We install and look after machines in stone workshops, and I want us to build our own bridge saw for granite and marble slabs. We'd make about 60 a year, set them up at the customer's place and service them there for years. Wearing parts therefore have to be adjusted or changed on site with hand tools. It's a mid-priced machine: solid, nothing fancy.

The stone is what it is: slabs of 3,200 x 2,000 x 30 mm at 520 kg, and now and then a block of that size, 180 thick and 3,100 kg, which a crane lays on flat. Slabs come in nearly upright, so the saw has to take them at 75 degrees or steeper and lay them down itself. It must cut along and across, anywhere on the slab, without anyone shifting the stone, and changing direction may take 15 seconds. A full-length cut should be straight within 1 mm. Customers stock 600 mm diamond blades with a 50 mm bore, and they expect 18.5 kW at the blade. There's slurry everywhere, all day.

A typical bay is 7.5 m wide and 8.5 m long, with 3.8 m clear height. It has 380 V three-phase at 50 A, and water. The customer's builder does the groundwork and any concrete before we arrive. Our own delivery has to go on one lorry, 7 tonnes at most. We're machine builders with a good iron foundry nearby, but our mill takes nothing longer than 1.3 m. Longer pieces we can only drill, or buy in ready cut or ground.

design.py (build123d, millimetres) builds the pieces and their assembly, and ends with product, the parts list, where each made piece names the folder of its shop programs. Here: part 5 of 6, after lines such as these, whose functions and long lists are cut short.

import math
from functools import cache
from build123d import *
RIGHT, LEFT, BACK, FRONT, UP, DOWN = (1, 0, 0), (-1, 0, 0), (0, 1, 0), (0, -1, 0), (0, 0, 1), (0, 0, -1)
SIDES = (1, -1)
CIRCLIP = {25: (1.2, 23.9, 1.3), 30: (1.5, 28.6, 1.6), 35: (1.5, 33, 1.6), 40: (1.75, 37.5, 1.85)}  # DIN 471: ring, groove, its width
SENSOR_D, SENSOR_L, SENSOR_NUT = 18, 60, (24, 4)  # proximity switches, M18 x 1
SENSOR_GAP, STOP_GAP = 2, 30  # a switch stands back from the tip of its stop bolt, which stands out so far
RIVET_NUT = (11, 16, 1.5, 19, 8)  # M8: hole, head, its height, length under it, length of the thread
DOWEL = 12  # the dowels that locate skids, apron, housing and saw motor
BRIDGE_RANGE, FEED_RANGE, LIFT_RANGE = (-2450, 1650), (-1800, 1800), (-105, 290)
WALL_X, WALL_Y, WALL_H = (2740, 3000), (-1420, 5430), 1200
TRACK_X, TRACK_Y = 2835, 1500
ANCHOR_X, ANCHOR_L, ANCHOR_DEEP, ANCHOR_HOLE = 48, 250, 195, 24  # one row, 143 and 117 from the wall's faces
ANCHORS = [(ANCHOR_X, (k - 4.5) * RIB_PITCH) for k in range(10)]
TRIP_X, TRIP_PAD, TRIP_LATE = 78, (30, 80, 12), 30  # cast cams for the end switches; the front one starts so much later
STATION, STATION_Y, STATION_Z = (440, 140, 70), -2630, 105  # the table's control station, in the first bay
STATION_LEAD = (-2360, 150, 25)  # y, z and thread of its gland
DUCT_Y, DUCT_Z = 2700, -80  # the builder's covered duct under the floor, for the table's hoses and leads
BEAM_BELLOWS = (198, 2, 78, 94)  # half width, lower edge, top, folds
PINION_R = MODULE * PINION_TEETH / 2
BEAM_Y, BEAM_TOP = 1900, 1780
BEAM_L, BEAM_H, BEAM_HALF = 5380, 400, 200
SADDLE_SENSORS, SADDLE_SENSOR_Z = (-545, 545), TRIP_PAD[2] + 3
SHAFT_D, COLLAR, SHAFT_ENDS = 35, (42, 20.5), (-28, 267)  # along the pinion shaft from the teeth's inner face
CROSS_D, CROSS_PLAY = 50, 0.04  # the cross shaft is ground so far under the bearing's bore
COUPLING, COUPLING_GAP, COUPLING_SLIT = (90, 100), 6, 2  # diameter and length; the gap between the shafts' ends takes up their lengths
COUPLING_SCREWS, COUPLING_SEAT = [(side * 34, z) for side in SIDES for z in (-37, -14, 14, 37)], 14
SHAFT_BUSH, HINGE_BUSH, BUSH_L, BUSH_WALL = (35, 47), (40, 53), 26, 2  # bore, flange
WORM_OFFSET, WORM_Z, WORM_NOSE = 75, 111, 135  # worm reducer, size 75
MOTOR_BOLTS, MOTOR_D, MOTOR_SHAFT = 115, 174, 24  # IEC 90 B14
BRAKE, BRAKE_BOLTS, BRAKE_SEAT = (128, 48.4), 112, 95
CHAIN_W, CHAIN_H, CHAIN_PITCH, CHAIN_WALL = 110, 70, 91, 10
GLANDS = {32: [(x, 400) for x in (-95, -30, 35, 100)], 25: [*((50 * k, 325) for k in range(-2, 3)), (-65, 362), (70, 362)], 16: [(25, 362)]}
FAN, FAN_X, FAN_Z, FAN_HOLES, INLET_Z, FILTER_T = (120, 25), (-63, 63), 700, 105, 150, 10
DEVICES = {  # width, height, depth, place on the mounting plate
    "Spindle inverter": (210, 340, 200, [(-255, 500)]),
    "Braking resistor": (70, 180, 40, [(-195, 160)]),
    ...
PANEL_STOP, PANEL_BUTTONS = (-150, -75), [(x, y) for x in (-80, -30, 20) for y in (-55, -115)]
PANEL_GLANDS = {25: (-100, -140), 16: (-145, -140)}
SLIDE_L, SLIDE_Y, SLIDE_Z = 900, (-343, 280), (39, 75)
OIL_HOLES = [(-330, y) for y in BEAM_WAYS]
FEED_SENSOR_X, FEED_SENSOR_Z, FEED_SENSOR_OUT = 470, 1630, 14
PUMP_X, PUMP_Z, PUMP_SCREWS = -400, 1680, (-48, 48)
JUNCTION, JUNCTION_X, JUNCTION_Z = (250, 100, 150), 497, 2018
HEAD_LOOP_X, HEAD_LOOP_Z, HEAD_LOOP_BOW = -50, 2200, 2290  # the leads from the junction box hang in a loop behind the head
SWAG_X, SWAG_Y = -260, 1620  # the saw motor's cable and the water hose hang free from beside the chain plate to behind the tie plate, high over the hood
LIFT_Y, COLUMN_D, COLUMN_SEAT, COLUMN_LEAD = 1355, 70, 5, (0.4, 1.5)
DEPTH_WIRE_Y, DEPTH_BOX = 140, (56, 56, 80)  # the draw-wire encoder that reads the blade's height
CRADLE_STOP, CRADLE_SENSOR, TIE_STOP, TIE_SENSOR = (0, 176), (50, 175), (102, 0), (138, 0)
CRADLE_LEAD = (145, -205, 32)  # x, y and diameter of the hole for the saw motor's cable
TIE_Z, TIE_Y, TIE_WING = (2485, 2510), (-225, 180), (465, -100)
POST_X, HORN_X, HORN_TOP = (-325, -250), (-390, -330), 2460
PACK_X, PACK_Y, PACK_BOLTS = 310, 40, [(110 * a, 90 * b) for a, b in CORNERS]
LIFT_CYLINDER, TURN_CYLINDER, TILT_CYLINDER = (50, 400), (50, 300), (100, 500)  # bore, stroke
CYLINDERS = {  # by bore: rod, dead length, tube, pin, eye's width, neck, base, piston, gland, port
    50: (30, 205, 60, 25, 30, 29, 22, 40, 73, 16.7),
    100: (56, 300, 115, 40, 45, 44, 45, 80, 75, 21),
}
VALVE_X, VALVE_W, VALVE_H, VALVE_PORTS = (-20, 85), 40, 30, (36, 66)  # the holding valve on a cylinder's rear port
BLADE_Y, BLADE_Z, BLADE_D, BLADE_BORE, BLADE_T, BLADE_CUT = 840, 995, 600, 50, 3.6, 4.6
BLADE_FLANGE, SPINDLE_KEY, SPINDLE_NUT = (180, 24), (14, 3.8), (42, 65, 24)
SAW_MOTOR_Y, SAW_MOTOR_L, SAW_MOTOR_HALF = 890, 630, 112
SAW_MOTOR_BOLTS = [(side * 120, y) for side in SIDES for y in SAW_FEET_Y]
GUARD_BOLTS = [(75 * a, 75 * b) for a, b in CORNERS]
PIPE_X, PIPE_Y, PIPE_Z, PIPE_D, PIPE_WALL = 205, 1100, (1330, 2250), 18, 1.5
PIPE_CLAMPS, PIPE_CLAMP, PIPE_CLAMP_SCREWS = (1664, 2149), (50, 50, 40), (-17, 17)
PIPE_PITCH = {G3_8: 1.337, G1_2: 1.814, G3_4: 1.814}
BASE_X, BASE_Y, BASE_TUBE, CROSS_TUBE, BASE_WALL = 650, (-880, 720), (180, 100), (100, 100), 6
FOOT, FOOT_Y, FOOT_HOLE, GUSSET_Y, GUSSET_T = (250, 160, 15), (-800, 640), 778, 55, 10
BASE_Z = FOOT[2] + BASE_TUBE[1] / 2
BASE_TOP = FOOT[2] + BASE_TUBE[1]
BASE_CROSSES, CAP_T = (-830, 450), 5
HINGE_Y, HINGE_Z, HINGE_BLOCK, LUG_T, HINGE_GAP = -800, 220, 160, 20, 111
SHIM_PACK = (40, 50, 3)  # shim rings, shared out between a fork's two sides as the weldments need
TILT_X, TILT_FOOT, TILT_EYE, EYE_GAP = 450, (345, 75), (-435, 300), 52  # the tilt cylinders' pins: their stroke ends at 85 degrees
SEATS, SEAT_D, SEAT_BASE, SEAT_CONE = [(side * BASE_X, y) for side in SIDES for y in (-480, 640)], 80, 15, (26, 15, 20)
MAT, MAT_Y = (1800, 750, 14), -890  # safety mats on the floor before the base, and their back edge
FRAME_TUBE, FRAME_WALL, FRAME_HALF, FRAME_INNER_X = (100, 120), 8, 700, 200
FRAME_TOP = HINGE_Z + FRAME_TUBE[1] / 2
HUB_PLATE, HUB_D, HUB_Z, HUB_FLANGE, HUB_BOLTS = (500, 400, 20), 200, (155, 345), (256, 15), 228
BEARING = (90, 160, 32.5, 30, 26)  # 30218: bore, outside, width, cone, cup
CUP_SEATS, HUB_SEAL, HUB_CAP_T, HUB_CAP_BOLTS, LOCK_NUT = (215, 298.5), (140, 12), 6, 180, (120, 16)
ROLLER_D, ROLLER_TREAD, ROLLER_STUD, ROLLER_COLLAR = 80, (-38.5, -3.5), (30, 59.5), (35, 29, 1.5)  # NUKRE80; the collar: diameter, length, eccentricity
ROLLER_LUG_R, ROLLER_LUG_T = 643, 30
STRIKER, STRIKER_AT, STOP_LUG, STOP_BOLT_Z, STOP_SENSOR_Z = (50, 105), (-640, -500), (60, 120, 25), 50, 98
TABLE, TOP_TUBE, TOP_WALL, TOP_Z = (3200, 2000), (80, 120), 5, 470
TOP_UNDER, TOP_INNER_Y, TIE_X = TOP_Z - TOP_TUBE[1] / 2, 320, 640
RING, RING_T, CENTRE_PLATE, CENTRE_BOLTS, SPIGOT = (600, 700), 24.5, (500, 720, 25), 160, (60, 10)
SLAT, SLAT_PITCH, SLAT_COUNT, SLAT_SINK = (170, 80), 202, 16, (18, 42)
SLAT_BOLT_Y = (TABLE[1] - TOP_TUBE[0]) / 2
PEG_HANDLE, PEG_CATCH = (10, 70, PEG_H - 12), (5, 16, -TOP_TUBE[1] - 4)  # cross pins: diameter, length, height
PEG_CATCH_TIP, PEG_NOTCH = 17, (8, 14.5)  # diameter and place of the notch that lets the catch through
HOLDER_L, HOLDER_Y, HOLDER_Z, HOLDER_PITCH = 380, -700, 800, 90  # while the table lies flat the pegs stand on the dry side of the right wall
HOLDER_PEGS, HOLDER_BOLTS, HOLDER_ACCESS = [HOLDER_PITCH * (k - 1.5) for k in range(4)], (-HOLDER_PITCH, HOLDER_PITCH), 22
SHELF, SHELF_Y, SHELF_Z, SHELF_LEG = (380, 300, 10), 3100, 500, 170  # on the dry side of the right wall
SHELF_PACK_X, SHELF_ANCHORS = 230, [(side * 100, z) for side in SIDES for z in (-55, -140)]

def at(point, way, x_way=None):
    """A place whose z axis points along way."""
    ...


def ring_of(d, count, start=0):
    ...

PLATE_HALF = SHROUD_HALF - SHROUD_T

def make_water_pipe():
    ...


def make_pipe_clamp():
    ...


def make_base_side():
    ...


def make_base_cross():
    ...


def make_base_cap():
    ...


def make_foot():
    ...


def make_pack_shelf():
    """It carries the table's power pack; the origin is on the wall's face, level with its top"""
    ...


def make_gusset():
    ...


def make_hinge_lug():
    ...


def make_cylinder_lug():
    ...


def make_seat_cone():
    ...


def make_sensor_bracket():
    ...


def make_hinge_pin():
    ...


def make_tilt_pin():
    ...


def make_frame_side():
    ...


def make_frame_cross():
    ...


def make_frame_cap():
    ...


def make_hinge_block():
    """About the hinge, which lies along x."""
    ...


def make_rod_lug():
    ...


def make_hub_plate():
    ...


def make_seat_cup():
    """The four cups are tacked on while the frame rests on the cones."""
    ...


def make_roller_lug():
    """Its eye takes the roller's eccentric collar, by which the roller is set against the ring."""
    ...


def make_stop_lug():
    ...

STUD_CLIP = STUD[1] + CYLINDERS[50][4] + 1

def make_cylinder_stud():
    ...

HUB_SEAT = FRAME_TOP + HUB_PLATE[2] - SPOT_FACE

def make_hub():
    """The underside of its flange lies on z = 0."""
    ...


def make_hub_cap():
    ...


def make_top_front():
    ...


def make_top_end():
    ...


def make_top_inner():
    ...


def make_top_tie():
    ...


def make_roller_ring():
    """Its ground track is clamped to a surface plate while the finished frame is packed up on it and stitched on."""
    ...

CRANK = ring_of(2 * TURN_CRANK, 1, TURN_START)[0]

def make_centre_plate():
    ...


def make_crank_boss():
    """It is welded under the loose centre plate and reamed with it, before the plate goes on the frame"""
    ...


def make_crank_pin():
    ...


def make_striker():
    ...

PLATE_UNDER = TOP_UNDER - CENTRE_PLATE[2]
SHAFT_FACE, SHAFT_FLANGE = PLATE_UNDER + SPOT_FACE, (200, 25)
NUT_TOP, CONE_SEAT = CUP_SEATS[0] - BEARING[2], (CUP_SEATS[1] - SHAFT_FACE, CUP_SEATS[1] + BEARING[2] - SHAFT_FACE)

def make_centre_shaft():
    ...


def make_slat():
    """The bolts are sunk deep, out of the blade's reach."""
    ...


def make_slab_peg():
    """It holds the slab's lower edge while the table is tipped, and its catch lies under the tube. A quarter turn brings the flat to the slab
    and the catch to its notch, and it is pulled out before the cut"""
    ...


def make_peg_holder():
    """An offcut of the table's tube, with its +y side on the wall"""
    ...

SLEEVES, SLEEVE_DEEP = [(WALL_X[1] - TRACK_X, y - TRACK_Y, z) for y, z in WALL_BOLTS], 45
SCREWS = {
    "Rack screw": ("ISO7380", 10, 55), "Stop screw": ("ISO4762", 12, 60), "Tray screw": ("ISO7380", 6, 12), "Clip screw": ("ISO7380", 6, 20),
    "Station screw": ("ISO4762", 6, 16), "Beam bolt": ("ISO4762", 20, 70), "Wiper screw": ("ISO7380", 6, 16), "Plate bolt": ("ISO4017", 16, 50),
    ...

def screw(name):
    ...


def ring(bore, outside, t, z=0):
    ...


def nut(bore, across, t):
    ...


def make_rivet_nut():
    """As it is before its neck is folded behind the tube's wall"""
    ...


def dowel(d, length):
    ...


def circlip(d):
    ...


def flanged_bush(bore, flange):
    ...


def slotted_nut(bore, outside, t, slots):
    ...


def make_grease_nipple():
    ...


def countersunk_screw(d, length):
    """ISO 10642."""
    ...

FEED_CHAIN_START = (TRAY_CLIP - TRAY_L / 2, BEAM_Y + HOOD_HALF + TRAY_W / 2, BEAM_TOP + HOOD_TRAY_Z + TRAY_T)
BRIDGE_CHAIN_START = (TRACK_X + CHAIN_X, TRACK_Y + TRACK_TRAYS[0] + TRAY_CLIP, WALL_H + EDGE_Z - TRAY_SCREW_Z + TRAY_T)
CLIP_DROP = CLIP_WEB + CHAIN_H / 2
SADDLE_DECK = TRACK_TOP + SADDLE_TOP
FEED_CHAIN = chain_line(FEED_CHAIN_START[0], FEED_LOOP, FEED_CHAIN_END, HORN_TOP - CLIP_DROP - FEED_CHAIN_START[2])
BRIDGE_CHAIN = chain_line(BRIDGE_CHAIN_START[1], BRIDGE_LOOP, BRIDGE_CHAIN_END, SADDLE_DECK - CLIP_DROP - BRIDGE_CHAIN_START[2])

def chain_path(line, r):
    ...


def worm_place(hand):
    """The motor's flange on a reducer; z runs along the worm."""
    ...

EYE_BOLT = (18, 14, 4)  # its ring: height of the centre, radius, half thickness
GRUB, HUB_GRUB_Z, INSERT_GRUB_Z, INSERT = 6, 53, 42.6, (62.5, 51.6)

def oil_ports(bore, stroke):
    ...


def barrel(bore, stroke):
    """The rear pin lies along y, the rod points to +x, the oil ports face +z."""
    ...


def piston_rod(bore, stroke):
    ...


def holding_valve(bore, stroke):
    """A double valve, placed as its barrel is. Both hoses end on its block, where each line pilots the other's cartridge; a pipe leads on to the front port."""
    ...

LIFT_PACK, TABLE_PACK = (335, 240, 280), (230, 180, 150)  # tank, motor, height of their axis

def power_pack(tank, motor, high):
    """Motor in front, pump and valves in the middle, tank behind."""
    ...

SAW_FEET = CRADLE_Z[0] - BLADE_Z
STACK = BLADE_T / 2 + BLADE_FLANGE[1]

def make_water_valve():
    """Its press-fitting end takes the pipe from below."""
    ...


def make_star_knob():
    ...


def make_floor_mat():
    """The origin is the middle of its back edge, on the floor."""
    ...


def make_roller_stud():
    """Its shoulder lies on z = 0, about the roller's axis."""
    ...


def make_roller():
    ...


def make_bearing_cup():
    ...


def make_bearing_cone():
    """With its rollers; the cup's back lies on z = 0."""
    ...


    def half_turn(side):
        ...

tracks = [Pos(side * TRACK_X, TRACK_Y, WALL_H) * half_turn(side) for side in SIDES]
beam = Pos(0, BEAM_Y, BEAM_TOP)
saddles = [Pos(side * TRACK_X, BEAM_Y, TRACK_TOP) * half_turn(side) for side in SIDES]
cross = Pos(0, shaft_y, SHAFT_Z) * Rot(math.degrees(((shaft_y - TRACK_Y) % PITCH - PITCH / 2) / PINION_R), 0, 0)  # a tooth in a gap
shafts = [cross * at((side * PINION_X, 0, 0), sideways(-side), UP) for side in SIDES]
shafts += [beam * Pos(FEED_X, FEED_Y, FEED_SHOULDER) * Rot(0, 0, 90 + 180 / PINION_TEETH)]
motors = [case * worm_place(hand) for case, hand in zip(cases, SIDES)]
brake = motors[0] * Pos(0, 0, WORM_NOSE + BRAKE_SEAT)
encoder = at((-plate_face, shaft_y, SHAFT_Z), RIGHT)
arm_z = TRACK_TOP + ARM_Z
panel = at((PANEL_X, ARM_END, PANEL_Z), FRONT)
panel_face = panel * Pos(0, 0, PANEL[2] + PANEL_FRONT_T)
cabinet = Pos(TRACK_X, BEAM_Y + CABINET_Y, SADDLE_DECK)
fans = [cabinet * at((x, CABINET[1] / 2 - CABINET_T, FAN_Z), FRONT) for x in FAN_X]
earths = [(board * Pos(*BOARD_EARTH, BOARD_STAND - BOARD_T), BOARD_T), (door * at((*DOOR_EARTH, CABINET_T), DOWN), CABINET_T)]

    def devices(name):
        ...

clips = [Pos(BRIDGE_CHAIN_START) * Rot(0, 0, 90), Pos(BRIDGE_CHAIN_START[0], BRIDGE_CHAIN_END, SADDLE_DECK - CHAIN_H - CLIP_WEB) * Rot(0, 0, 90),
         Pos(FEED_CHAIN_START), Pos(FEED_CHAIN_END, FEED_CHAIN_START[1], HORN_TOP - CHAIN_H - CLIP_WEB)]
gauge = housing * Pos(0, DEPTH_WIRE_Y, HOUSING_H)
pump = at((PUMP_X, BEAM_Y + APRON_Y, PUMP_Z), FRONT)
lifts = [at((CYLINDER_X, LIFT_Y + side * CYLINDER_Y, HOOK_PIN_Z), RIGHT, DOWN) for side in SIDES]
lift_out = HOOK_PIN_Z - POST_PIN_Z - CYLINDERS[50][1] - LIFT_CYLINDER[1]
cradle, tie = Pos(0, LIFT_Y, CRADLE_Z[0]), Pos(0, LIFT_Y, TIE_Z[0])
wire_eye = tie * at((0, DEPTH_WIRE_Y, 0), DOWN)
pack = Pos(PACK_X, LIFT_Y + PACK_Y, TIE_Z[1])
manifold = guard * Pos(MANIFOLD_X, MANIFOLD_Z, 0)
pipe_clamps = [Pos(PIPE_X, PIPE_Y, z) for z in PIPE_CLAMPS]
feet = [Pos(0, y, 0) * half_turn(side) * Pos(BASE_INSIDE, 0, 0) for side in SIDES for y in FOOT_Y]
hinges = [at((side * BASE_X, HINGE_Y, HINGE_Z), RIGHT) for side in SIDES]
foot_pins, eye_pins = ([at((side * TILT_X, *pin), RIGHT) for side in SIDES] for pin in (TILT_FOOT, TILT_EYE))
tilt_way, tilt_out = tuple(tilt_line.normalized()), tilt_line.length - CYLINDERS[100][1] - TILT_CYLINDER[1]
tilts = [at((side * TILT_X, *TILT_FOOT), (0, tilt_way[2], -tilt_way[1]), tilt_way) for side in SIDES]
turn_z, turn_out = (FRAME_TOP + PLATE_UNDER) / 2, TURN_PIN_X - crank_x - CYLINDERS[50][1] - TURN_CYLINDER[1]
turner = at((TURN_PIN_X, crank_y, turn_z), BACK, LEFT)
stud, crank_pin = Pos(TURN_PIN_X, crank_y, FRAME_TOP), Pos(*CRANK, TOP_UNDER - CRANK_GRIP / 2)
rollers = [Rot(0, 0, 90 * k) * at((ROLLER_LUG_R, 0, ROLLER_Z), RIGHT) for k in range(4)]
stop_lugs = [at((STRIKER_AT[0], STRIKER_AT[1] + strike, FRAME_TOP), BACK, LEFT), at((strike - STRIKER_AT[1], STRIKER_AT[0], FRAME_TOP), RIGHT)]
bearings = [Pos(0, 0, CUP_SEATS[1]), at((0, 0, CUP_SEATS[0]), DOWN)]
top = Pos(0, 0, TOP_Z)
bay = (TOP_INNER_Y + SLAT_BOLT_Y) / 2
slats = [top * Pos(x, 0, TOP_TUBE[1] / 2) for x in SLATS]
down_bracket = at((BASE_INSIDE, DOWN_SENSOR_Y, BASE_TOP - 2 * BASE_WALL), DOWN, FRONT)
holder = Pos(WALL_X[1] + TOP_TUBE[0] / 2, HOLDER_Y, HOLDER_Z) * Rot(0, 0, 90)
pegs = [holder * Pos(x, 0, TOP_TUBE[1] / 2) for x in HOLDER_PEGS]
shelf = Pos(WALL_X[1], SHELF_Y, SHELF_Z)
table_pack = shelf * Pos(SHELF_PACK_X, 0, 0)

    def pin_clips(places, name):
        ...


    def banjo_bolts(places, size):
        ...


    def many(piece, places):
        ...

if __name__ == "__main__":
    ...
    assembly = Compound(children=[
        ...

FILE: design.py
        *many(make_pipe_clamp(), pipe_clamps),  # Pipe clamp
        *[p * at((PLATE_HALF - PIPE_X, y, 0), LEFT) * screw("Cover screw") for p in pipe_clamps for y in PIPE_CLAMP_SCREWS],  # Cover screw
        *[p * at((0, -PIPE_D / 2 - 20, 0), FRONT) * make_star_knob() for p in pipe_clamps],  # Star knob
        Pos(PIPE_X, PIPE_Y, PIPE_Z[0]) * make_water_pipe(),  # Water pipe-1
        Pos(PIPE_X, PIPE_Y, PIPE_Z[1]) * make_water_valve(),  # Water valve-1

        *many(make_base_side(), [Pos(side * BASE_X, sum(BASE_Y) / 2, BASE_Z) * Rot(0, 0, 90) for side in SIDES]),  # Base side
        *many(make_base_cross(), [Pos(0, y, BASE_Z) for y in BASE_CROSSES]),  # Base cross
        *many(make_base_cap(), [at((side * BASE_X, y, BASE_Z), way) for side in SIDES for y, way in zip(BASE_Y, (FRONT, BACK))]),  # Base cap
        *many(make_foot(), feet),  # Foot
        *many(make_gusset(), [p * at((BASE_TUBE[0], side * GUSSET_Y, FOOT[2]), FRONT) for p in feet for side in SIDES]),  # Gusset
        *many(make_hinge_lug(), [p * Pos(0, 0, side * (HINGE_GAP + LUG_T) / 2) for p in hinges for side in SIDES]),  # Hinge lug
        *many(make_cylinder_lug(), [p * Pos(0, 0, side * (EYE_GAP + LUG_T) / 2) for p in foot_pins for side in SIDES]),  # Cylinder lug
        *many(make_seat_cone(), [Pos(x, y, BASE_TOP) for x, y in SEATS]),  # Seat cone
        down_bracket * make_sensor_bracket(),  # Sensor bracket-1
        *many(make_hinge_pin(), hinges),  # Hinge pin
        *many(make_tilt_pin(), foot_pins + eye_pins),  # Tilt pin
        *pin_clips(hinges, "Hinge pin"),  # Large circlip
        *pin_clips(foot_pins, "Tilt pin"),  # Large circlip
        *pin_clips(eye_pins, "Tilt pin"),  # Large circlip
        *many(barrel(*TILT_CYLINDER), tilts),  # Tilt barrel
        *[p * Pos(tilt_out, 0, 0) * piston_rod(*TILT_CYLINDER) for p in tilts],  # Tilt rod
        *many(holding_valve(*TILT_CYLINDER), tilts),  # Counterbalance valve
        *banjo_bolts(tilts, TILT_CYLINDER),  # Large banjo bolt
        *[p * at((0, 0, side * (gap - 0.5) / 2), (0, 0, -side)) * ring(*SHIM_PACK) for pins, gap in ((foot_pins, EYE_GAP), (hinges, HINGE_GAP)) for p in pins for side in SIDES],  # Shim pack
        shelf * make_pack_shelf(),  # Pack shelf-1
        *[shelf * at((SHELF[2], y, z), RIGHT) * screw("Wall bolt") for y, z in SHELF_ANCHORS],  # Wall bolt
        table_pack * power_pack(*TABLE_PACK),  # Table power pack-1
        *[table_pack * Pos(x, y, 8) * screw("Shelf bolt") for x, y in PACK_BOLTS],  # Shelf bolt
        *many(make_floor_mat(), [Pos(side * (MAT[0] / 2 + 1), MAT_Y, 0) for side in SIDES]),  # Floor mat

        *many(make_frame_side(), [Pos(side * BASE_X, 0, HINGE_Z) * Rot(0, 0, 90) for side in SIDES]),  # Frame side
        *many(make_frame_cross(), [*(Pos(0, -side * BASE_X, HINGE_Z) for side in SIDES), *(Pos(side * FRAME_INNER_X, 0, HINGE_Z) * Rot(0, 0, 90) for side in SIDES)]),  # Frame cross
        *many(make_frame_cap(), [at((side * BASE_X, FRAME_HALF, HINGE_Z), BACK) for side in SIDES]),  # Frame cap
        *many(make_hinge_block(), [Pos(side * BASE_X, HINGE_Y, HINGE_Z) for side in SIDES]),  # Hinge block
        *[p * at((0, 0, side * FRAME_TUBE[0] / 2), (0, 0, side)) * flanged_bush(*HINGE_BUSH) for side in SIDES for p in hinges],  # Hinge bush
        *[Pos(side * BASE_X, HINGE_Y, FRAME_TOP) * make_grease_nipple() for side in SIDES],  # Grease nipple
        *many(make_rod_lug(), [p * Pos(0, 0, side * (EYE_GAP + LUG_T) / 2) for p in eye_pins for side in SIDES]),  # Rod lug
        *many(make_seat_cup(), [Pos(x, y, BASE_TOP + SEAT_BASE) for x, y in SEATS]),  # Seat cup
        Pos(0, 0, FRAME_TOP) * make_hub_plate(),  # Hub plate-1
        *many(make_roller_lug(), [p * Pos(ROLLER_COLLAR[2], 0, 0) for p in rollers]),  # Roller lug
        *many(make_stop_lug(), stop_lugs),  # Stop lug
        *[p * Pos(0, STOP_BOLT_Z, SCREWS["Stop bolt"][2] - STOP_GAP) * screw("Stop bolt") for p in stop_lugs],  # Stop bolt
        *[p * Pos(0, STOP_BOLT_Z, STOP_LUG[2]) * nut(20, 30, 18) for p in stop_lugs],  # Stop nut
        stud * make_cylinder_stud(),  # Cylinder stud-1
        stud * Pos(0, 0, STUD_CLIP + 0.05) * circlip(25),  # Small circlip-5
        turner * barrel(*TURN_CYLINDER),  # Turn barrel-1
        turner * Pos(turn_out, 0, 0) * piston_rod(*TURN_CYLINDER),  # Turn rod-1
        turner * holding_valve(*TURN_CYLINDER),  # Turn check valve-1
        *banjo_bolts([turner], TURN_CYLINDER),  # Small banjo bolt
        *many(make_roller(), rollers),  # Roller
        *many(make_roller_stud(), rollers),  # Roller stud
        *[p * Pos(0, 0, ROLLER_LUG_T) * nut(ROLLER_STUD[0], 46, 24) for p in rollers],  # Roller nut
        Pos(0, 0, HUB_SEAT) * make_hub(),  # Hub-1
        *[Pos(x, y, HUB_SEAT + HUB_FLANGE[1]) * screw("Hub bolt") for x, y in ring_of(HUB_BOLTS, 6)],  # Hub bolt
        *many(make_bearing_cup(), bearings),  # Bearing cup
        *many(make_bearing_cone(), bearings),  # Bearing cone
        Pos(0, 0, HUB_Z[1] - HUB_SEAL[1]) * ring(HUB_SEAL[0], BEARING[1], HUB_SEAL[1]),  # Hub seal-1
        at((0, 0, NUT_TOP), DOWN) * slotted_nut(BEARING[0], *LOCK_NUT, 4),  # Lock nut-1
        at((0, 0, HUB_Z[0]), DOWN) * make_hub_cap(),  # Hub cap-1
        *[at((x, y, HUB_Z[0] - HUB_CAP_T), DOWN) * screw("Cap screw") for x, y in ring_of(HUB_CAP_BOLTS, 4, 45)],  # Cap screw

        *many(make_top_front(), [top * half_turn(side) * Pos(0, -SLAT_BOLT_Y, 0) for side in SIDES]),  # Top front
        *many(make_top_end(), [top * Rot(0, 0, 90 * side) * Pos(0, (TOP_TUBE[0] - TABLE[0]) / 2, 0) for side in SIDES]),  # Top end
        *many(make_top_inner(), [top * Pos(0, -side * TOP_INNER_Y, 0) for side in SIDES]),  # Top inner
        *many(make_top_tie(), [top * Pos(x, y, 0) * Rot(0, 0, 90) for y in (-bay, 0, bay) for x in (-TIE_X, 0, TIE_X) if x or y]),  # Top tie
        Pos(0, 0, TOP_UNDER - RING_T) * make_roller_ring(),  # Roller ring-1
        Pos(0, 0, PLATE_UNDER) * make_centre_plate(),  # Centre plate-1
        at((*CRANK, PLATE_UNDER), DOWN) * make_crank_boss(),  # Crank boss-1
        crank_pin * make_crank_pin(),  # Crank pin-1
        *pin_clips([crank_pin], "Crank pin"),  # Small circlip
        Pos(*STRIKER_AT, TOP_UNDER) * make_striker(),  # Striker-1
        Pos(0, 0, SHAFT_FACE) * make_centre_shaft(),  # Centre shaft-1
        *[Pos(x, y, TOP_UNDER) * screw("Shaft bolt") for x, y in ring_of(CENTRE_BOLTS, 8)],  # Shaft bolt
        *[p * Pos(0, side * SLAT_BOLT_Y, 0) * make_rivet_nut() for side in (-1, 1) for p in slats],  # Rivet nut
        *many(make_slat(), slats),  # Slat
        *[p * Pos(0, side * SLAT_BOLT_Y, SLAT[1] - SLAT_SINK[1]) * countersunk_screw(8, 60) for p in slats for side in SIDES],  # Slat bolt
        holder * make_peg_holder(),  # Peg holder-1
        *[holder * at((x, TOP_TUBE[0] / 2 - TOP_WALL, 0), FRONT) * screw("Holder bolt") for x in HOLDER_BOLTS],  # Holder bolt
        *many(make_slab_peg(), pegs),  # Slab peg
        *[p * at((PEG_HANDLE[1] / 2, 0, PEG_HANDLE[2]), LEFT) * dowel(*PEG_HANDLE[:2]) for p in pegs],  # Peg handle
        *[p * at((PEG_CATCH_TIP, 0, PEG_CATCH[2]), LEFT) * dowel(*PEG_CATCH[:2]) for p in pegs],  # Peg catch
    ])

    def copies(*items):
        """Rack-7..8 stands for Rack-7 and Rack-8, and Rack-1,3 for Rack-1 and Rack-3."""
        names = []
        for item in items:
            name, _, numbers = item.rpartition("-")
            for part in numbers.split(",") if name else ():
                first, _, last = part.partition("..")
                names += [f"{name}-{k}" for k in range(int(first), int(last or first) + 1)]
            names += [] if name else [item]
        return names

    def put(items, way=None, travel=0, path=None):
        step = {"put": copies(*items.split("; "))}
        return {**step, "path": [list(move) for move in path]} if path else {**step, "from": list(way), "travel": travel} if way else step

    def group(name, *steps):
        return {"group": name, "steps": list(steps)}

    def joined(how, piece, *others):
        return [[a, b, how] for a in copies(piece) for b in copies(*others)]

    def paired(how, first, second):
        return [[a, b, how] for a, b in zip(copies(first), copies(second))]

    def made(material, finish, *names, **more):
        return {name: {"folder": name.lower().replace(" ", "_"), "material": material, "finish": finish, **more} for name in names}

    def unit(name, material, finish, grams, *threads):
        return {"bought": name, "material": material, "finish": finish, "grams": grams, **({"threads": list(threads)} if threads else {})}

    def thread(d, pitch, start, way, length, male=False):
        return {"male": male, "d": d, "pitch": pitch, "from": list(start), "to": [a + b * length for a, b in zip(start, way)]}

    def wall(side, *sleeves):
        return unit("concrete wall, cast on site, with threaded anchor sleeves", "concrete", "#c9c9c9 paint", 5_130_000, *sleeves,
                    *(thread(20, 2.5, (side * x, side * y, WALL_H), DOWN, ANCHOR_DEEP + 5) for x, y in ANCHORS))

    def motor(name, title, finish, grams):
        taps = [thread(8, 1.25, (x, y, 0), DOWN, 16) for x, y in ring_of(MOTOR_BOLTS, 4, 45)]
        return {name: unit(title, "aluminium", finish, grams[0], *taps), f"{name} cowl": unit(title, "mild steel", finish, grams[1]),
                f"{name} shaft": unit(title, "steel C45", "steel", grams[2])}

    def reducer(name, title, finish, *taps):
        return {f"{name} gearcase": unit(title, "aluminium", finish, 5400, *taps), f"{name} worm": unit(title, "case-hardened steel", "steel", 1500),
                f"{name} worm wheel": unit(title, "bronze on cast iron", "bronze", 2600)}

    def cylinder(name, size, kind, finish, grams):
        (bore, stroke), (rod, _, _, pin, *_, port) = size, CYLINDERS[size[0]]
        title = f"hydraulic cylinder {bore}/{rod} x {stroke}, {kind} for {pin} mm pins, 180 bar"
        return {f"{name} barrel": unit(title, "steel", finish, grams[0], *(thread(port, PIPE_PITCH[port], p, DOWN, 12) for p in oil_ports(bore, stroke))),
                f"{name} rod": unit(title, "steel, hard chromed", "chrome", grams[1])}

    def banjo_unit(title, port, grams):
        return unit(f"banjo bolt {title} with two bonded seals", "steel", "zinc steel", grams, thread(port, PIPE_PITCH[port], (0, 0, 4), DOWN, 14, True))

    def bellows_unit(place, size, finish, grams):
        half, low, top, count = size
        return unit(f"way cover for {place}: folding bellows {2 * half} x {top - low}, {count} folds, with end frames", "PU-coated polyester fabric", finish, grams)

    def circlip_unit(d, grams):
        t, floor, width = CIRCLIP[d]
        return {**unit(f"shaft circlip DIN 471 {d} x {t}, groove {floor} x {width}", "spring steel", "blackened spring steel", grams), "flexible": True}

    def joint(name, kind, on, moves, place, axis, travel=None, **more):
        return {"name": name, "type": kind, "on": on, "moves": moves, "at": list(place), "axis": list(axis), **({"range": list(travel)} if travel else {}), **more}

    def where(place, *point):
        return tuple(round(v, 3) for v in (place * Pos(*point or (0, 0, 0))).position)

    WHITE, YELLOW, DARK, GREY = "#eef0f2 paint", "#f2d800 paint", "#3c4048 paint", "#9a9da2 paint"
    STEEL, SHEET, IRON = "mild steel S235", "steel DC01", "cast iron"
    STRONG, TOUGH = "structural steel S355", "steel C45"
    RUSTLESS = {"material": "stainless steel 304", "finish": "stainless steel"}  # A2, where the cooling water runs
    SAW_MOTOR = "flat-frame saw motor 18.5 kW, 1470 rpm, 380 V 36 A, IP55, paired 7212 and a 6210 bearing, slinger and lip seal, shaft 50"
    ENCODER, BRAKE_UNIT = "hollow-shaft encoder 2500 pulses, 24 V, bore 35, with spring-steel torque arm", "enclosed spring brake 16 N m, 24 V 30 W, IP65, for a keyed shaft of 19"
    PILLOW, TAPER = "pillow block UCP210, shaft 50, 57.2 high, bolts 159 apart", "taper roller bearing 30218, 90 x 160 x 32.5"
    ROLLER = "stud-type track roller NUKRE80, 80 x 35, sealed, with eccentric collar 35 and stud M30x1.5"
    SPLIT_COUPLING = "two-piece rigid clamp coupling, bores 35 and 50, 90 x 100, 400 N m"
    CROSS_PILOTED = "cylinder-mounted, cross-piloted inside its block, with pipe and banjo eye"
    BRIDGE_RATIO, FEED_RATIO = 100, 50
    per_degree = PINION_R * math.pi / 180
    cap_way, body_way = (Vector(where(Rot(cross.orientation), *way)) for way in (BACK, FRONT))
    key_way, feed_key_way = where(Rot(cross.orientation), *UP), where(Rot(shafts[2].orientation), *RIGHT)
    parked = {"bridge": BRIDGE_RANGE[1], "lift": LIFT_RANGE[1]}
    lift_room, tilt_room, turn_room = ((-out, stroke - out) for out, (_, stroke) in ((lift_out, LIFT_CYLINDER), (tilt_out, TILT_CYLINDER), (turn_out, TURN_CYLINDER)))

    def cable(d, finish, *legs):
        """Each leg is a body and the corners that it carries; between two legs the cable hangs in a free loop."""
        through = []
        for body, *corners in legs:
            for k, (a, b) in enumerate(zip(map(Vector, corners), map(Vector, corners[1:]))):
                way, bend = (b - a).normalized(), min(4 * d, 0.48 * (b - a).length)
                ends = a + way * bend * (k > 0), b - way * bend * (k < len(corners) - 2)
                through += [[body, [round(v, 1) for v in end], [round(v, 3) for v in way]] for end in ends]
        return {"d": d, "finish": finish, "through": through}

    def to_device(size, k, low, name, n=0, beside=0, lane=(0, 0)):
        """From under the cabinet, through its gland k, to the terminals of a device."""
        x, y, _ = where(cabinet * Pos(lane), *GLANDS[size][k], 0)
        _, h, depth, _ = DEVICES[name]
        end = Vector(where(devices(name)[n], beside, 12 - h / 2, depth - 10))
        return (x, y, low), (x, y, SADDLE_DECK + 130), (end.X, end.Y, SADDLE_DECK + 220), tuple(end)

    def wire(d, *ends):
        a, b = (where(devices(name)[n], 0, 0.4 * DEVICES[name][1], DEVICES[name][2]) for name, n in ends)
        return cable(d, BLACK, ("bridge", a, (TRACK_X + 120, *a[1:]), (TRACK_X + 120, *b[1:]), b))

    def in_chain(place, chain, lane):
        """The corners of a cable in a chain: those that stay with its fixed end, and those that go with its moving end."""
        runs = chain_path(*chain).order_edges()
        fixed = [(0, 0), *((1, k / 3) for k in range(4)), *((3, k / 3) for k in (1, 2, 3)), (4, 0.04)]
        return [[where(place * Pos(0, lane, 0), *(runs[k] @ share)) for k, share in part] for part in (fixed, [(4, 0.96), (5, 0.5), (6, 1)])]

    def into_bridge_chain(lane, y):
        return (chain_x + lane, y, chain_z + CHAIN_H / 2), *in_chain(clips[0], BRIDGE_CHAIN, -lane)[0]

    def off_bridge_chain(lane, y, low):
        x = chain_x + lane
        return *in_chain(clips[0], BRIDGE_CHAIN, -lane)[1], (x, BEAM_Y, SADDLE_DECK - CLIP_DROP), (x, BEAM_Y + 200, low), (x, y, low)

    def into_feed_chain(lane, x, y, low):
        """Up behind the beam, over the tray's rim at x and along the tray."""
        start, middle, floor = Vector(FEED_CHAIN_START) + Vector(0, lane, 0)
        return ((x, y, low), (x, y, floor + 85), (x, middle, floor + 85), (x - 150, middle, floor + 14), (start + 400, middle, floor + 14), (start + 150, middle, floor + CHAIN_H / 2),
                *in_chain(clips[2], FEED_CHAIN, lane)[0])

    def out_of_feed_chain(lane, x):
        return *in_chain(clips[2], FEED_CHAIN, lane)[1], (x, FEED_CHAIN_START[1] + lane, HORN_TOP - CLIP_DROP)

    def off_feed_chain(lane, x, y, low):
        return *out_of_feed_chain(lane, x), (x, y, HORN_TOP - CLIP_DROP), (x, y, low)

    def out_of_junction(rise):
        """Out of the box's side and over a bow, from which the lead hangs in a loop that rolls with the lift."""
        x, y, z = 300 + rise, 1620 - rise, JUNCTION_Z + rise
        return (JUNCTION_X - JUNCTION[0] / 2, 1520, z), (x, 1520, z), (x, 1520, HEAD_LOOP_BOW), (x, y, HEAD_LOOP_BOW), (x, y, HEAD_LOOP_Z)

    def up_to_head(y):
        return (HEAD_LOOP_X, y, HEAD_LOOP_Z - mid_lift), (HEAD_LOOP_X, y, 2470)

    def through_duct(k, start, end):
        """Down from the table's power pack, along lane k of the duct, and up inside the base."""
        x, y = 15 * (k - 4), DUCT_Y + 15 * (k - 4)
        return start, (start[0], y, start[2]), (start[0], y, DUCT_Z), (x, y, DUCT_Z), (x, 1100, DUCT_Z), (*end[:2], DUCT_Z), end

    def oil_line(k, end):
        return through_duct(k, where(table_pack, -150 + 30 * (k % 2), -45, 110 + 40 * (k // 2)), end)

    def switch_lead(k, end):
        return through_duct(6 + k, where(table_pack, 185, -200, 110 + 15 * k), end)[::-1]

    def off_table_pack(lane, y, z):
        """From its terminal box along the wall, and up into the bridge's chain."""
        x, start, high = where(table_pack, 150, -200, z)
        return (x, start, high), (x, 2500, high), (3045, 2400, high), (3045, y, high), (3045, y, 1250), *into_bridge_chain(lane, y)

    def to_junction(lane, x, y):
        return *off_feed_chain(lane, -230, y, 1866), (x, y, 1866), (x, 1512, 1866), (x, 1512, box_floor)

    def valve_port(place, size, k, out=0):
        x, _, z = oil_ports(*size)[0]
        return where(place, x + VALVE_PORTS[k], 0, z + VALVE_H + out)

    def off_panel(start, size, k, low, name):
        """From the back of a part in the panel, along the arm and under the beam to a device."""
        inside, (x, _, z) = (start, (*start[:2], -95), (*PANEL_GLANDS[size], -95)), where(panel, *PANEL_GLANDS[size], 0)
        end, behind, under = to_device(size, k, low, name), back_face + 20, beam_under - 15
        way = (x, 1640, z), (x, 1640, under), (x - 245, behind, under), (x - 245, behind, low), (x - 245, end[0][1], low)
        return "bridge", *(where(panel_face, *p) for p in inside), *way, *end

    BLACK, PALE, EARTH = "black rubber", "light grey plastic", "#9cc020 plastic"
    chain_x, _, chain_z = BRIDGE_CHAIN_START
    back_face, beam_under = BEAM_Y + BEAM_HALF + 6, BEAM_TOP - BEAM_H - 10
    lead_x, lead_y = CRADLE_LEAD[0], LIFT_Y + CRADLE_LEAD[1]
    pack_box, barb = where(pack, 160, -140, 225), where(manifold, 0, 0, -43)
    box_floor = JUNCTION_Z - JUNCTION[2] / 2
    # The two ends of each loop from the junction box are level at half stroke; the loops to the tipping frame begin close to its hinge
    mid_lift, by_hinge = sum(LIFT_RANGE) / 2, HINGE_Y + 35
    # The saw motor's cable and the water hose are tied at the edges of chain plate and tie plate, with 950 and 1000 of length between the ties
    on_tie = TIE_Z[1] + 11
    # Five thin cables share one gland, whose sealing insert with five holes isn't drawn
    signal = [to_device(25, 3, 1560, "Terminal row", beside=20 * k, lane=lane) for k, lane in enumerate(ring_of(10, 5))]

    starters, inverters = [("Lift starter", 0), ("Table starter", 0)], [("Spindle inverter", 0), ("Axis inverter", 0), ("Axis inverter", 1)]
    inlet, mains = where(cabinet, *GLANDS[32][3], 0), where(devices("Breaker")[0], -22, 50, DEVICES["Breaker"][2])

    power_cables = [
        cable(21, BLACK, ("frame", (3015, 2600, 11), (3015, 1820, 11), (3015, 1820, 1250), *into_bridge_chain(-23, 1820)),
              ("bridge", *off_bridge_chain(-23, 2500, 1600), (*inlet[:2], 1600), (*inlet[:2], mains[2]), (inlet[0], *mains[1:]), mains)),
        cable(21, BLACK, ("bridge", *to_device(32, 0, 1620, "Spindle inverter")[::-1], *into_feed_chain(6, 2520, 2630, 1620)), ("carriage", *out_of_feed_chain(6, SWAG_X)),
              ("head", (-140, SWAG_Y, 2380), (-140, SWAG_Y, on_tie), (-140, 1045, on_tie), (-140, 1045, 2300), (lead_x, lead_y - 3, 1900), (lead_x, lead_y - 3, BLADE_Z + 90))),
        cable(12, BLACK, ("bridge", *to_device(25, 1, 1580, "Axis inverter", 1)[::-1], *into_feed_chain(-38, 2600, 2590, 1580)),
              ("carriage", *off_feed_chain(-38, -300, 1600, 2300), where(motors[1], 0, 290, -108), where(motors[1], 0, 134, -108))),
        cable(12, BLACK, ("bridge", where(motors[0], -49, 100, -108), where(motors[0], -280, 100, -108), *to_device(25, 0, 1605, "Axis inverter"))),
        cable(11, BLACK, ("frame", *off_table_pack(-5, 1740, 180)), ("bridge", *off_bridge_chain(-5, 2630, 1565), *to_device(32, 2, 1565, "Table starter"))),
        cable(11, BLACK, ("bridge", *to_device(32, 1, 1570, "Lift starter")[::-1], *into_feed_chain(-25, 2575, 2660, 1570)), ("carriage", *to_junction(-25, 520, 1695))),
        cable(11, BLACK, ("carriage", *out_of_junction(0)), ("head", *up_to_head(1600), (200, 1600, 2470), (500, pack_box[1], 2470), (500, *pack_box[1:]))),
        *(wire(10, *ends) for ends in ((("Breaker", 0), ("Contactor", 0)), (("Contactor", 0), ("Contactor", 1)))),
        *(wire(10, ("Contactor", 1), end) for end in (("Spindle inverter", 0), ("Branch breaker", 0))),
        wire(8, ("Spindle inverter", 0), ("Braking resistor", 0)),
        *(wire(8, ("Branch breaker", 0), end) for end in (("Axis inverter", 0), ("Axis inverter", 1), *starters)),
        *(wire(6, ("Branch breaker", 1), end) for end in (("Breaker", 0), ("Power supply", 0))),
        cable(5, EARTH, ("bridge", *(where(devices("Terminal row")[0], x, 0, 25) for x in (-130, -170)), *(where(earths[0][0], 0, 0, z) for z in (60, 12)))),
        cable(5, EARTH, ("bridge", *(where(earths[k][0], 0, 0, z) for k, z in ((0, 12), (0, 100), (1, 100), (1, 12))))),
    ]
    control_cables = [
        *(wire(6, ("Controller", 0), end) for end in (("Power supply", 0), ("Terminal row", 0), ("Safety relay", 0), *inverters, *starters)),
        *(wire(6, ("Safety relay", 0), end) for end in (("Contactor", 0), ("Contactor", 1), *inverters)),
        *(wire(6, ("Terminal row", 0), end) for end in (("Power supply", 0), ("Safety relay", 0), ("Mat relay", 0))),
        wire(6, ("Mat relay", 0), ("Table starter", 0)),
        cable(11, PALE, ("frame", *off_table_pack(9, 1700, 150)), ("bridge", *off_bridge_chain(9, 2580, 1585), *to_device(25, 6, 1585, "Terminal row", beside=-30))),
        cable(11, PALE, ("bridge", *to_device(25, 5, 1595, "Terminal row", beside=-60)[::-1], *into_feed_chain(-12, 2550, 2690, 1595)), ("carriage", *to_junction(-12, 495, 1680))),
        cable(9, PALE, ("carriage", *out_of_junction(-20)), ("head", *up_to_head(1618), (210, 1618, 2470), (518, pack_box[1] + 30, 2470), (518, pack_box[1] + 30, pack_box[2]))),
        cable(5, BLACK, ("carriage", *(where(gauge, x, y, 35) for x, y in ((25, -65), (300, -65), (300, -5), (JUNCTION_X - JUNCTION[0] / 2, -5))))),
        cable(1, "stainless steel", ("carriage", *(where(gauge, 0, 0, DEPTH_BOX[2] + z) for z in (0, 10))), ("head", *(where(wire_eye, 0, 0, sum(EYE_BOLT) + z) for z in (10, 0)))),
        *(cable(4, BLACK, ("bridge", *(where(p, 0, y, 12) for y in (-FAN[0] / 2, -100)), *(where(devices("Power supply")[0], x, -30, z) for z in (110, 30))))
          for p, x in zip(fans, (60, 50))),
        cable(10, BLACK, off_panel((-100, 60, -40), 25, 2, 1540, "Controller")),
        cable(5, BLACK, off_panel((*PANEL_STOP, -50), 16, 0, 1528, "Safety relay")),
        *(cable(3, BLACK, ("bridge", *(where(panel_face, *p) for p in ((x, y, -50), (x, y, y / 4 - 55), (x - 10, -y / 2, y / 4 - 55), (x - 10, -y / 2, -40)))))
          for x, y in PANEL_BUTTONS),
        cable(5, BLACK, ("bridge", where(brake, -BRAKE[0] / 2, 0, 28), where(brake, -200, 0, 28), (2620, 2540, 1560), *signal[0])),
        cable(5, BLACK, ("bridge", where(encoder, 0, 50, 25), where(encoder, 0, 120, 25), (-2600, back_face, 1660), (2350, back_face, 1660), (2350, 2540, 1560), *signal[1])),
        cable(5, PALE, ("bridge", (-2810, BLADE_Y, arm_z), (-2850, BLADE_Y, arm_z), (-2850, 900, 1686), (-2675, 960, 1686), (-2675, 1600, 1686), (-2630, 1645, 1686),
                        (-2630, 1690, beam_under), (-2580, back_face, beam_under), (-2580, back_face, 1650), (2340, back_face, 1650), (2340, 2540, 1560), *signal[2])),
        *(cable(5, BLACK, ("bridge", *(where(saddles[0], x, y, z) for x, z in ((TRIP_X, SADDLE_SENSOR_Z + SENSOR_L + 6), (TRIP_X, 130), (111, 130))), (2946, 2520, 1560), *way))
          for y, way in zip(SADDLE_SENSORS, signal[3:])),
        cable(9, BLACK, ("frame", *(where(tracks[0], x, y, STATION_LEAD[1]) for x, y in ((-68, STATION_Y + STATION[0] / 2), (-68, STATION_LEAD[0]), (50, STATION_LEAD[0]))),
                         (2885, TRACK_Y + STATION_LEAD[0], 1285), (2945, TRACK_Y + STATION_LEAD[0], 1285), (2945, 1660, 1285), *into_bridge_chain(-39, 1660)),
              ("bridge", *off_bridge_chain(-39, 2450, 1650), *to_device(25, 4, 1650, "Terminal row", beside=110))),
        cable(5, BLACK, ("frame", *switch_lead(2, where(down_bracket, 0, 30, 11)))),
        *(cable(5, BLACK, ("frame", (side * 100, MAT_Y, 7), *switch_lead(k, (side * 100, 560, 7)))) for k, side in enumerate(SIDES, 3)),
        *(cable(5, BLACK, ("frame", *((x, HOLDER_Y + y, z) for x, z in ((3120, HOLDER_Z), (3165, HOLDER_Z), (3165, low), (3045, low))),
                           (3045, 2400, low), (3350, 2500, low), (3350, 2900, low))) for y, low in zip(HOLDER_PEGS, (600, 610, 620, 630))),
        *(cable(5, BLACK, ("middle frame", *(where(p, 0, STOP_SENSOR_Z, z) for z in (38, 75)), *down, (side * 550, by_hinge, 286)),
                ("frame", (side * 535, by_hinge, 130), *switch_lead(k, (side * 535, 560, 130))))
          for k, (p, side, down) in enumerate(zip(stop_lugs, (-1, 1), (((-585, -370, 378), (-585, -370, 286)), ((630, -640, 286),))))),
        *(cable(5, YELLOW, ("carriage", *((side * FEED_SENSOR_X, y, FEED_SENSOR_Z) for y in (1597, 1530)), (side * FEED_SENSOR_X, 1530, 1862), *over,
                            (x, 1490, 1880), (x, 1490, box_floor)))
          for side, x, over in ((1, 440, ()), (-1, 410, ((-470, 1712, 1862), (470, 1712, 1862), (470, 1530, 1880))))),
        cable(5, BLACK, ("head", *(where(cradle, *CRADLE_SENSOR, z) for z in (-8, -45)), (170, 1450, 1150), (170, lead_y + 11, 1150), (lead_x, lead_y + 11, 1150),
                         (lead_x, lead_y + 11, 1900), (lead_x, 1100, 2400), (lead_x, 1100, 2560), (lead_x, 1270, 2560), (440, 1270, 2560), (440, 1270, pack_box[2]))),

        cable(5, BLACK, ("head", *(where(tie, *TIE_SENSOR, z) for z in (38, 105)), (200, 1280, 2590), (455, 1280, 2590), (455, 1280, pack_box[2]))),
        cable(5, BLACK, ("carriage", *out_of_junction(20)), ("head", *up_to_head(1585), (188, 1585, 2470), (188, PIPE_Y, 2470), (PIPE_X, PIPE_Y - 50, 2470),
                                                             (PIPE_X, PIPE_Y - 50, PIPE_Z[1] + 48))),
    ]
    hoses = [
        cable(25, PALE, ("frame", (3075, 2600, 13), (3075, 1820, 13), (3075, 1820, 1250), *into_bridge_chain(30, 1820)),
              ("bridge", *off_bridge_chain(30, 2730, 1538), *into_feed_chain(31, 2470, 2730, 1538)), ("carriage", *out_of_feed_chain(31, SWAG_X)),
              ("head", (PIPE_X, SWAG_Y + 30, 2390), (PIPE_X, SWAG_Y - 20, 2440), (PIPE_X, PIPE_Y, 2440), (PIPE_X, PIPE_Y, PIPE_Z[1] + 85))),
        cable(25, PALE, ("head", (PIPE_X, PIPE_Y, PIPE_Z[0]), (PIPE_X, PIPE_Y, 1210), (300, PIPE_Y, 1130), (barb[0], PIPE_Y, barb[2]), barb)),
        *(cable(12, PALE, ("head", where(pack, -165, 20, z + 20 * n), (-110, LIFT_Y + 60, TIE_Z[1] + z + 20 * n), *(valve_port(p, LIFT_CYLINDER, k, up) for up in (out, 0))))
          for n, p in enumerate(lifts) for k, (z, out) in enumerate(((300, 110), (240, 80)))),
        *(cable(12, BLACK, ("frame", *oil_line(2 + 2 * side + k, (side * (TILT_X - 25 * k), 660, 138)), (side * (TILT_X - 25 * k), 540, 138)),
                (f"tilt barrel {n}", where(p, 0, -25 * side * k, 190), *(valve_port(p, TILT_CYLINDER, k, up) for up in (90, 0))))
          for n, (p, side) in enumerate(zip(tilts, SIDES), 1) for k in (0, 1)),
        *(cable(12, BLACK, ("frame", *oil_line(3 - k, (x - 120, 660, 130)), (x - 120, 300, 130), (x, -300, 130), (x, by_hinge, 130)),
                ("middle frame", (x, by_hinge, 295), (x, -560, 295), (x + 210, -300, 295), (x + 210, 0, 265), (x + 210, y, 265),
                 *((valve_port(turner, TURN_CYLINDER, k)[0], back, turn_z) for back in (y, 310))),
                ("turn barrel", *(valve_port(turner, TURN_CYLINDER, k, up) for up in (40, 0))))
          for k, (x, y) in enumerate(((135, 500), (110, 530)))),
        *(cable(4, "brass", ("carriage", where(pump, 10 * side, 145, 35), (PUMP_X + 10 * side, 1520, 1859), (-440 + 5 * side, 1540, 1859), (-440 + 5 * side, 1745, 1859),
                             where(beam, x, y, SLIDE_Z[1] + 40), where(beam, x, y, SLIDE_Z[1] - 10))) for (x, y), side in zip(OIL_HOLES, SIDES)),
    ]

    product = {
        "name": "Bridge saw for stone slabs",
        "yearly": 60,
        "pieces": {
            **made(IRON, WHITE, "Track", "Beam", "Saddle"),
            **made(IRON, YELLOW, "Slide", "Apron", "Column housing"),
            **made("aluminium A356", YELLOW, "Guard shell"),
            **made(TOUGH, "blackened steel", "Rack", "Pinion", "Pinion shaft", "Rear keeper", "Dog", "Centre shaft"),
            **made(TOUGH, "zinc steel", "Lift pin", "Hinge pin", "Tilt pin", "Crank pin", "Blade flange"),
            **made(TOUGH, "ground steel", "Way rail"),
            **made(TOUGH, WHITE, "Cross shaft", "Front strip", "Rear strip"),
            **made("alloy steel 42CrMo4", "blackened steel", "Slab peg"),
            **made(STEEL, "zinc steel", "Levelling pad"),
            **made("hardened shaft steel", "chrome", "Column"),
            **made("phosphor bronze", "bronze", "Column bush", "Front keeper"),
            **made(SHEET, YELLOW, "Rack cover", "Way cover", "Front cover"),
            **made(SHEET, WHITE, "Cable tray", "Hood", "Panel box", "Panel front", "Cabinet shell", "Cabinet sill", "Cabinet roof", "Cabinet door", "Mounting plate"),
            **made(STEEL, DARK, "Stop block", "End stop"),
            **made(STEEL, WHITE, "Drive plate", "Shaft hanger", "Hood bracket", "Arm", "Panel doubler", "Cabinet floor", "Base side", "Base cross", "Base cap",
                   "Foot", "Gusset", "Pack shelf", "Sensor bracket", "Frame cap", "Hinge block", "Hub plate", "Hub", "Hub cap", "Roller lug", "Stop lug", "Top front", "Top end",
                   "Top inner", "Top tie", "Centre plate", "Striker", "Peg holder"),
            **made(STRONG, WHITE, "Skid", "Frame side", "Frame cross", "Roller ring", "Hinge lug", "Cylinder lug", "Rod lug", "Seat cone", "Seat cup", "Cylinder stud", "Crank boss"),
            **made(STRONG, YELLOW, "Lift post", "Lift hook"),
            **made(STEEL, YELLOW, "Chain arm", "Chain plate", "Junction bracket", "Cradle", "Jack plate", "Tie plate", "Guard back", "Pipe clamp"),
            **made("stainless steel 304", "stainless steel", "Wiper plate", "Keeper wiper plate", "Guard post"),
            **made("stainless steel 304", YELLOW, "Water pipe"),
            **made("aluminium 6063-T6", "#f4f4f4 paint", "Dog bar"),
            **made("aluminium 6061-T6", YELLOW, "Manifold"),
            **made("aluminium 5052-H32", "#98a4b4 paint", "Name plate"),
            **made("felt", "grey felt", "Wiper", "Keeper wiper"),
            **made("rubber", "#45453a rubber", "Splash flap"),
            **made("spruce", "spruce", "Slat"),

            "Right wall": wall(1, *(thread(12, 1.75, p, LEFT, SLEEVE_DEEP) for p in SLEEVES)),
            "Left wall": wall(-1),
            **{name: {"bought": f"{standard} M{d}x{length}", **(RUSTLESS if name.startswith(("Guard", "Flap", "Manifold")) else {})} for name, (standard, d, length) in SCREWS.items()},
            "Anchor": {"bought": f"ROD M20x{ANCHOR_L}"},
            "Anchor washer": {"bought": "ISO7089 M20"},
            **{name: {"bought": "ISO4032 M20"} for name in ("Anchor nut", "Stop nut")},
            "Jack nut": {"bought": "ISO4032 M10"},
            "Fan nut": {"bought": "ISO4032 M4"},
            "Earth nut": {"bought": "ISO4032 M5"},
            "Earth stud": {"bought": "STUD M5x12"},
            "Clinch nut": {"bought": "CLINCH M5"},
            "Hood nut": {"bought": "CLINCH M6"},
            "Rivet nut": unit("blind rivet nut M8, flat head, sheet 3-5.5, steel", "zinc steel", "zinc steel", 7.31, thread(8, 1.25, (0, 0, -RIVET_NUT[3]), UP, RIVET_NUT[4])),
            "Sensor nut": unit("thin hexagon nut M18x1, 24 across flats", "brass", "nickel", 8, thread(SENSOR_D, 1, (0, 0, 0), UP, SENSOR_NUT[1])),
            "Roller nut": unit("hexagon nut M30x1.5, DIN 934", "steel", "zinc steel", 220, thread(ROLLER_STUD[0], 1.5, (0, 0, 0), UP, 24)),
            "Pillow washer": {"bought": "ISO7089 M16"},
            "Flap washer": {"bought": "ISO7089 M6", **RUSTLESS},
            "Laser screw": {"bought": "ISO4026 M6x25"},
            "Grub screw": {"bought": "ISO4026 M6x6"},
            "Beam dowel": {"bought": "ISO2338 16x60"},
            **{name: {"bought": f"ISO2338 {d}x{length}"} for name, (d, length, *_) in (
                ("Apron dowel", (DOWEL, 60)), ("Housing dowel", (DOWEL, 40)), ("Motor dowel", (DOWEL, 40)), ("Skid dowel", (DOWEL, 40)),
                ("Peg handle", PEG_HANDLE), ("Peg catch", PEG_CATCH))},
            "Coupling body": unit(f"tapped half of a {SPLIT_COUPLING}", "steel", "blackened steel", 1800,
                                  *(thread(8, 1.25, (x, COUPLING_SLIT / 2, z), BACK, 22) for x, z in COUPLING_SCREWS)),
            "Coupling cap": unit(f"counterbored half of a {SPLIT_COUPLING}", "steel", "blackened steel", 1750),
            "Shim pack": unit("three shim rings 40 x 50 x 1, steel, DIN 988", "steel", "bright steel", 17),
            "Keeper shim": unit("laminated peel-off shim 900 x 40 x 2, layers of 0.05, with five holes of 13.5", "brass", "brass", 590),
            "Way liner": unit("slideway strip 22 x 2, etched on its back for epoxy, cut to 290", "bronze-filled PTFE", "#3f6a66 plastic", 40),
            **{f"{name} bed": unit(f"steel-filled epoxy chocking putty, {grams} g", "steel-filled epoxy resin", "dark grey plastic", grams)
               for name, grams in (("Way", 2700), ("Rack", 410), ("Front strip", 2900), ("Rear strip", 1070), ("End", 1500))},
            "Beam bellows": bellows_unit("the beam", BEAM_BELLOWS, "#eef0f2 plastic", 5200),
            "Wire eye": unit("eye bolt M6, stainless A2", "stainless steel 304", "stainless steel", 45, thread(6, 1, (0, 0, 0), DOWN, 13, True)),
            "End stop screw": {"bought": "ISO10642 M12x60", **RUSTLESS},
            "Front strip screw": {"bought": "ISO10642 M8x40"},
            "Slat bolt": {"bought": "ISO10642 M8x60", **RUSTLESS},
            "Slot nut": unit("T-slot nut for profile, slot 8, M8, drop-in with ball, steel", "mild steel", "zinc steel", 12.6, thread(8, 1.25, (0, 0, 1.2), DOWN, 7.6)),
            "Ring nut": unit("slotted ring or lock nut M22x1.5, 6 slots, 30 x 4", "brass", "nickel", 10.9, thread(22, 1.5, (0, 0, 0), UP, 4)),
            "Lock nut": unit("bearing lock nut KM18, M90x2, with locking insert", "steel", "steel", 600, thread(90, 2, (0, 0, 0), UP, LOCK_NUT[1])),
            "Blade nut": unit("hexagon nut M42x2, left-hand", "stainless steel", "stainless steel", 430, thread(42, 2, (0, 0, 0), UP, SPINDLE_NUT[2])),
            "Small circlip": circlip_unit(25, 1.9),
            "Pinion circlip": circlip_unit(30, 3.3),
            "Wheel circlip": circlip_unit(35, 4),
            "Large circlip": circlip_unit(40, 6),
            "Pinion key": unit("parallel key DIN6885 A 8 x 7 x 36, steel C45", TOUGH, "bright steel", 15),
            "Wheel key": unit("parallel key DIN6885 A 10 x 8 x 50, steel C45", TOUGH, "bright steel", 30),
            "Shaft bush": unit("flanged composite bush 35 x 39 x 26, flange 47", "mild steel strip with sintered bronze and PTFE lining", "tin-plated steel", 53),
            "Hinge bush": unit("flanged composite bush 40 x 44 x 26, flange 53", "mild steel strip with sintered bronze and PTFE lining", "tin-plated steel", 62),
            "Roller": unit(ROLLER, "bearing steel 100Cr6", "bright steel", 1000),
            "Roller stud": unit(ROLLER, "bearing steel 100Cr6", "bright steel", 670, thread(ROLLER_STUD[0], 1.5, (0, 0, ROLLER_STUD[1]), DOWN, ROLLER_STUD[1] - ROLLER_COLLAR[1], True)),
            "Pillow block": unit(PILLOW, IRON, "green paint", 2449),
            "Pillow insert": unit(PILLOW, "bearing steel 100Cr6", "bright steel", 351, thread(GRUB, 1, (CROSS_D / 2, 0, INSERT_GRUB_Z), RIGHT, (INSERT[0] - CROSS_D) / 2)),
            "Bearing cup": unit(TAPER, "bearing steel 100Cr6", "ground steel", 825),
            "Bearing cone": unit(TAPER, "bearing steel 100Cr6", "ground steel", 1675),
            "Hub seal": unit("rotary shaft seal 140 x 160 x 12, type A, nbr", "rubber NBR", "black rubber", 85),
            "Column seal": unit("press-in rod wiper 70 x 85 x 10, nbr on a steel case", "rubber NBR", "black rubber", 35),
            "Grease nipple": unit("grease nipple M10x1, DIN 71412 A, straight", "zinc steel", "zinc steel", 6.1, thread(10, 1, (0, 0, 0), DOWN, 5.5, True)),
            "Buffer": unit("rubber buffer mount 30 x 30 M8, stud 20 mm and tapped hole", "rubber, 55 shore a", "black rubber", 55, thread(8, 1.25, (0, 0, 0), DOWN, 20, True)),
            "Cable sleeve": unit("flanged cable sleeve 28 x 32, cut to length", "rubber EPDM", "black rubber", 8),
            "Star knob": unit("star knob 40, M8x20 stud, DIN 6336", "pa6, glass-filled", "#c8141e plastic", 30, thread(8, 1.25, (0, 0, 0), DOWN, 20, True)),
            "Sensor": unit("inductive proximity switch M18x1, 5 mm, 24 V PNP, IP67", "brass", "nickel", 65, thread(SENSOR_D, 1, (0, 0, 0), UP, SENSOR_L, True)),
            **motor("Bridge motor", "three-phase motor, frame 90S with B14 flange, 1.1 kW, 1420 rpm, 380 V 2.7 A, IP55", DARK, (8000, 375, 4100)),
            **motor("Feed motor", "three-phase motor, frame 90L with B14 flange, 1.5 kW, 1420 rpm, 380 V 3.7 A, IP55", YELLOW, (9400, 450, 5100)),
            **reducer("Bridge", f"worm reducer size 75, {BRIDGE_RATIO}:1, IEC 90 B14, hollow shaft 35, through worm", WHITE,
                      *(thread(6, 1, where(worm_place(1), x, y, WORM_NOSE + BRAKE_SEAT), BACK, 15) for x, y in ring_of(BRAKE_BOLTS, 3, 90))),
            **reducer("Feed", f"worm reducer size 75, {FEED_RATIO}:1, IEC 90 B14, hollow shaft 35", YELLOW),
            "Brake": unit(BRAKE_UNIT, STEEL, "zinc steel", 2344),
            "Brake disc": unit(BRAKE_UNIT, "steel hub, aluminium disc with linings", "black plastic", 255),
            "Encoder": unit(ENCODER, "aluminium", "aluminium", 600),
            "Encoder hub": unit(ENCODER, "stainless steel", "stainless steel", 200, thread(GRUB, 1, (SHAFT_D / 2, 0, HUB_GRUB_Z), RIGHT, 10.5)),
            "Saw motor": unit(SAW_MOTOR, IRON, YELLOW, 112_000, *(thread(16, 2, (x, LIFT_Y + y - SAW_MOTOR_Y, SAW_FEET), DOWN, 34) for x, y in SAW_MOTOR_BOLTS),
                              *(thread(10, 1.5, (x, 0, z), BACK, 22) for x, z in GUARD_BOLTS)),
            "Saw shaft": unit(SAW_MOTOR, "steel", "steel", 38_000, thread(SPINDLE_NUT[0], 2, (0, 0, STACK - 2), UP, SPINDLE_NUT[2] + 5, True)),
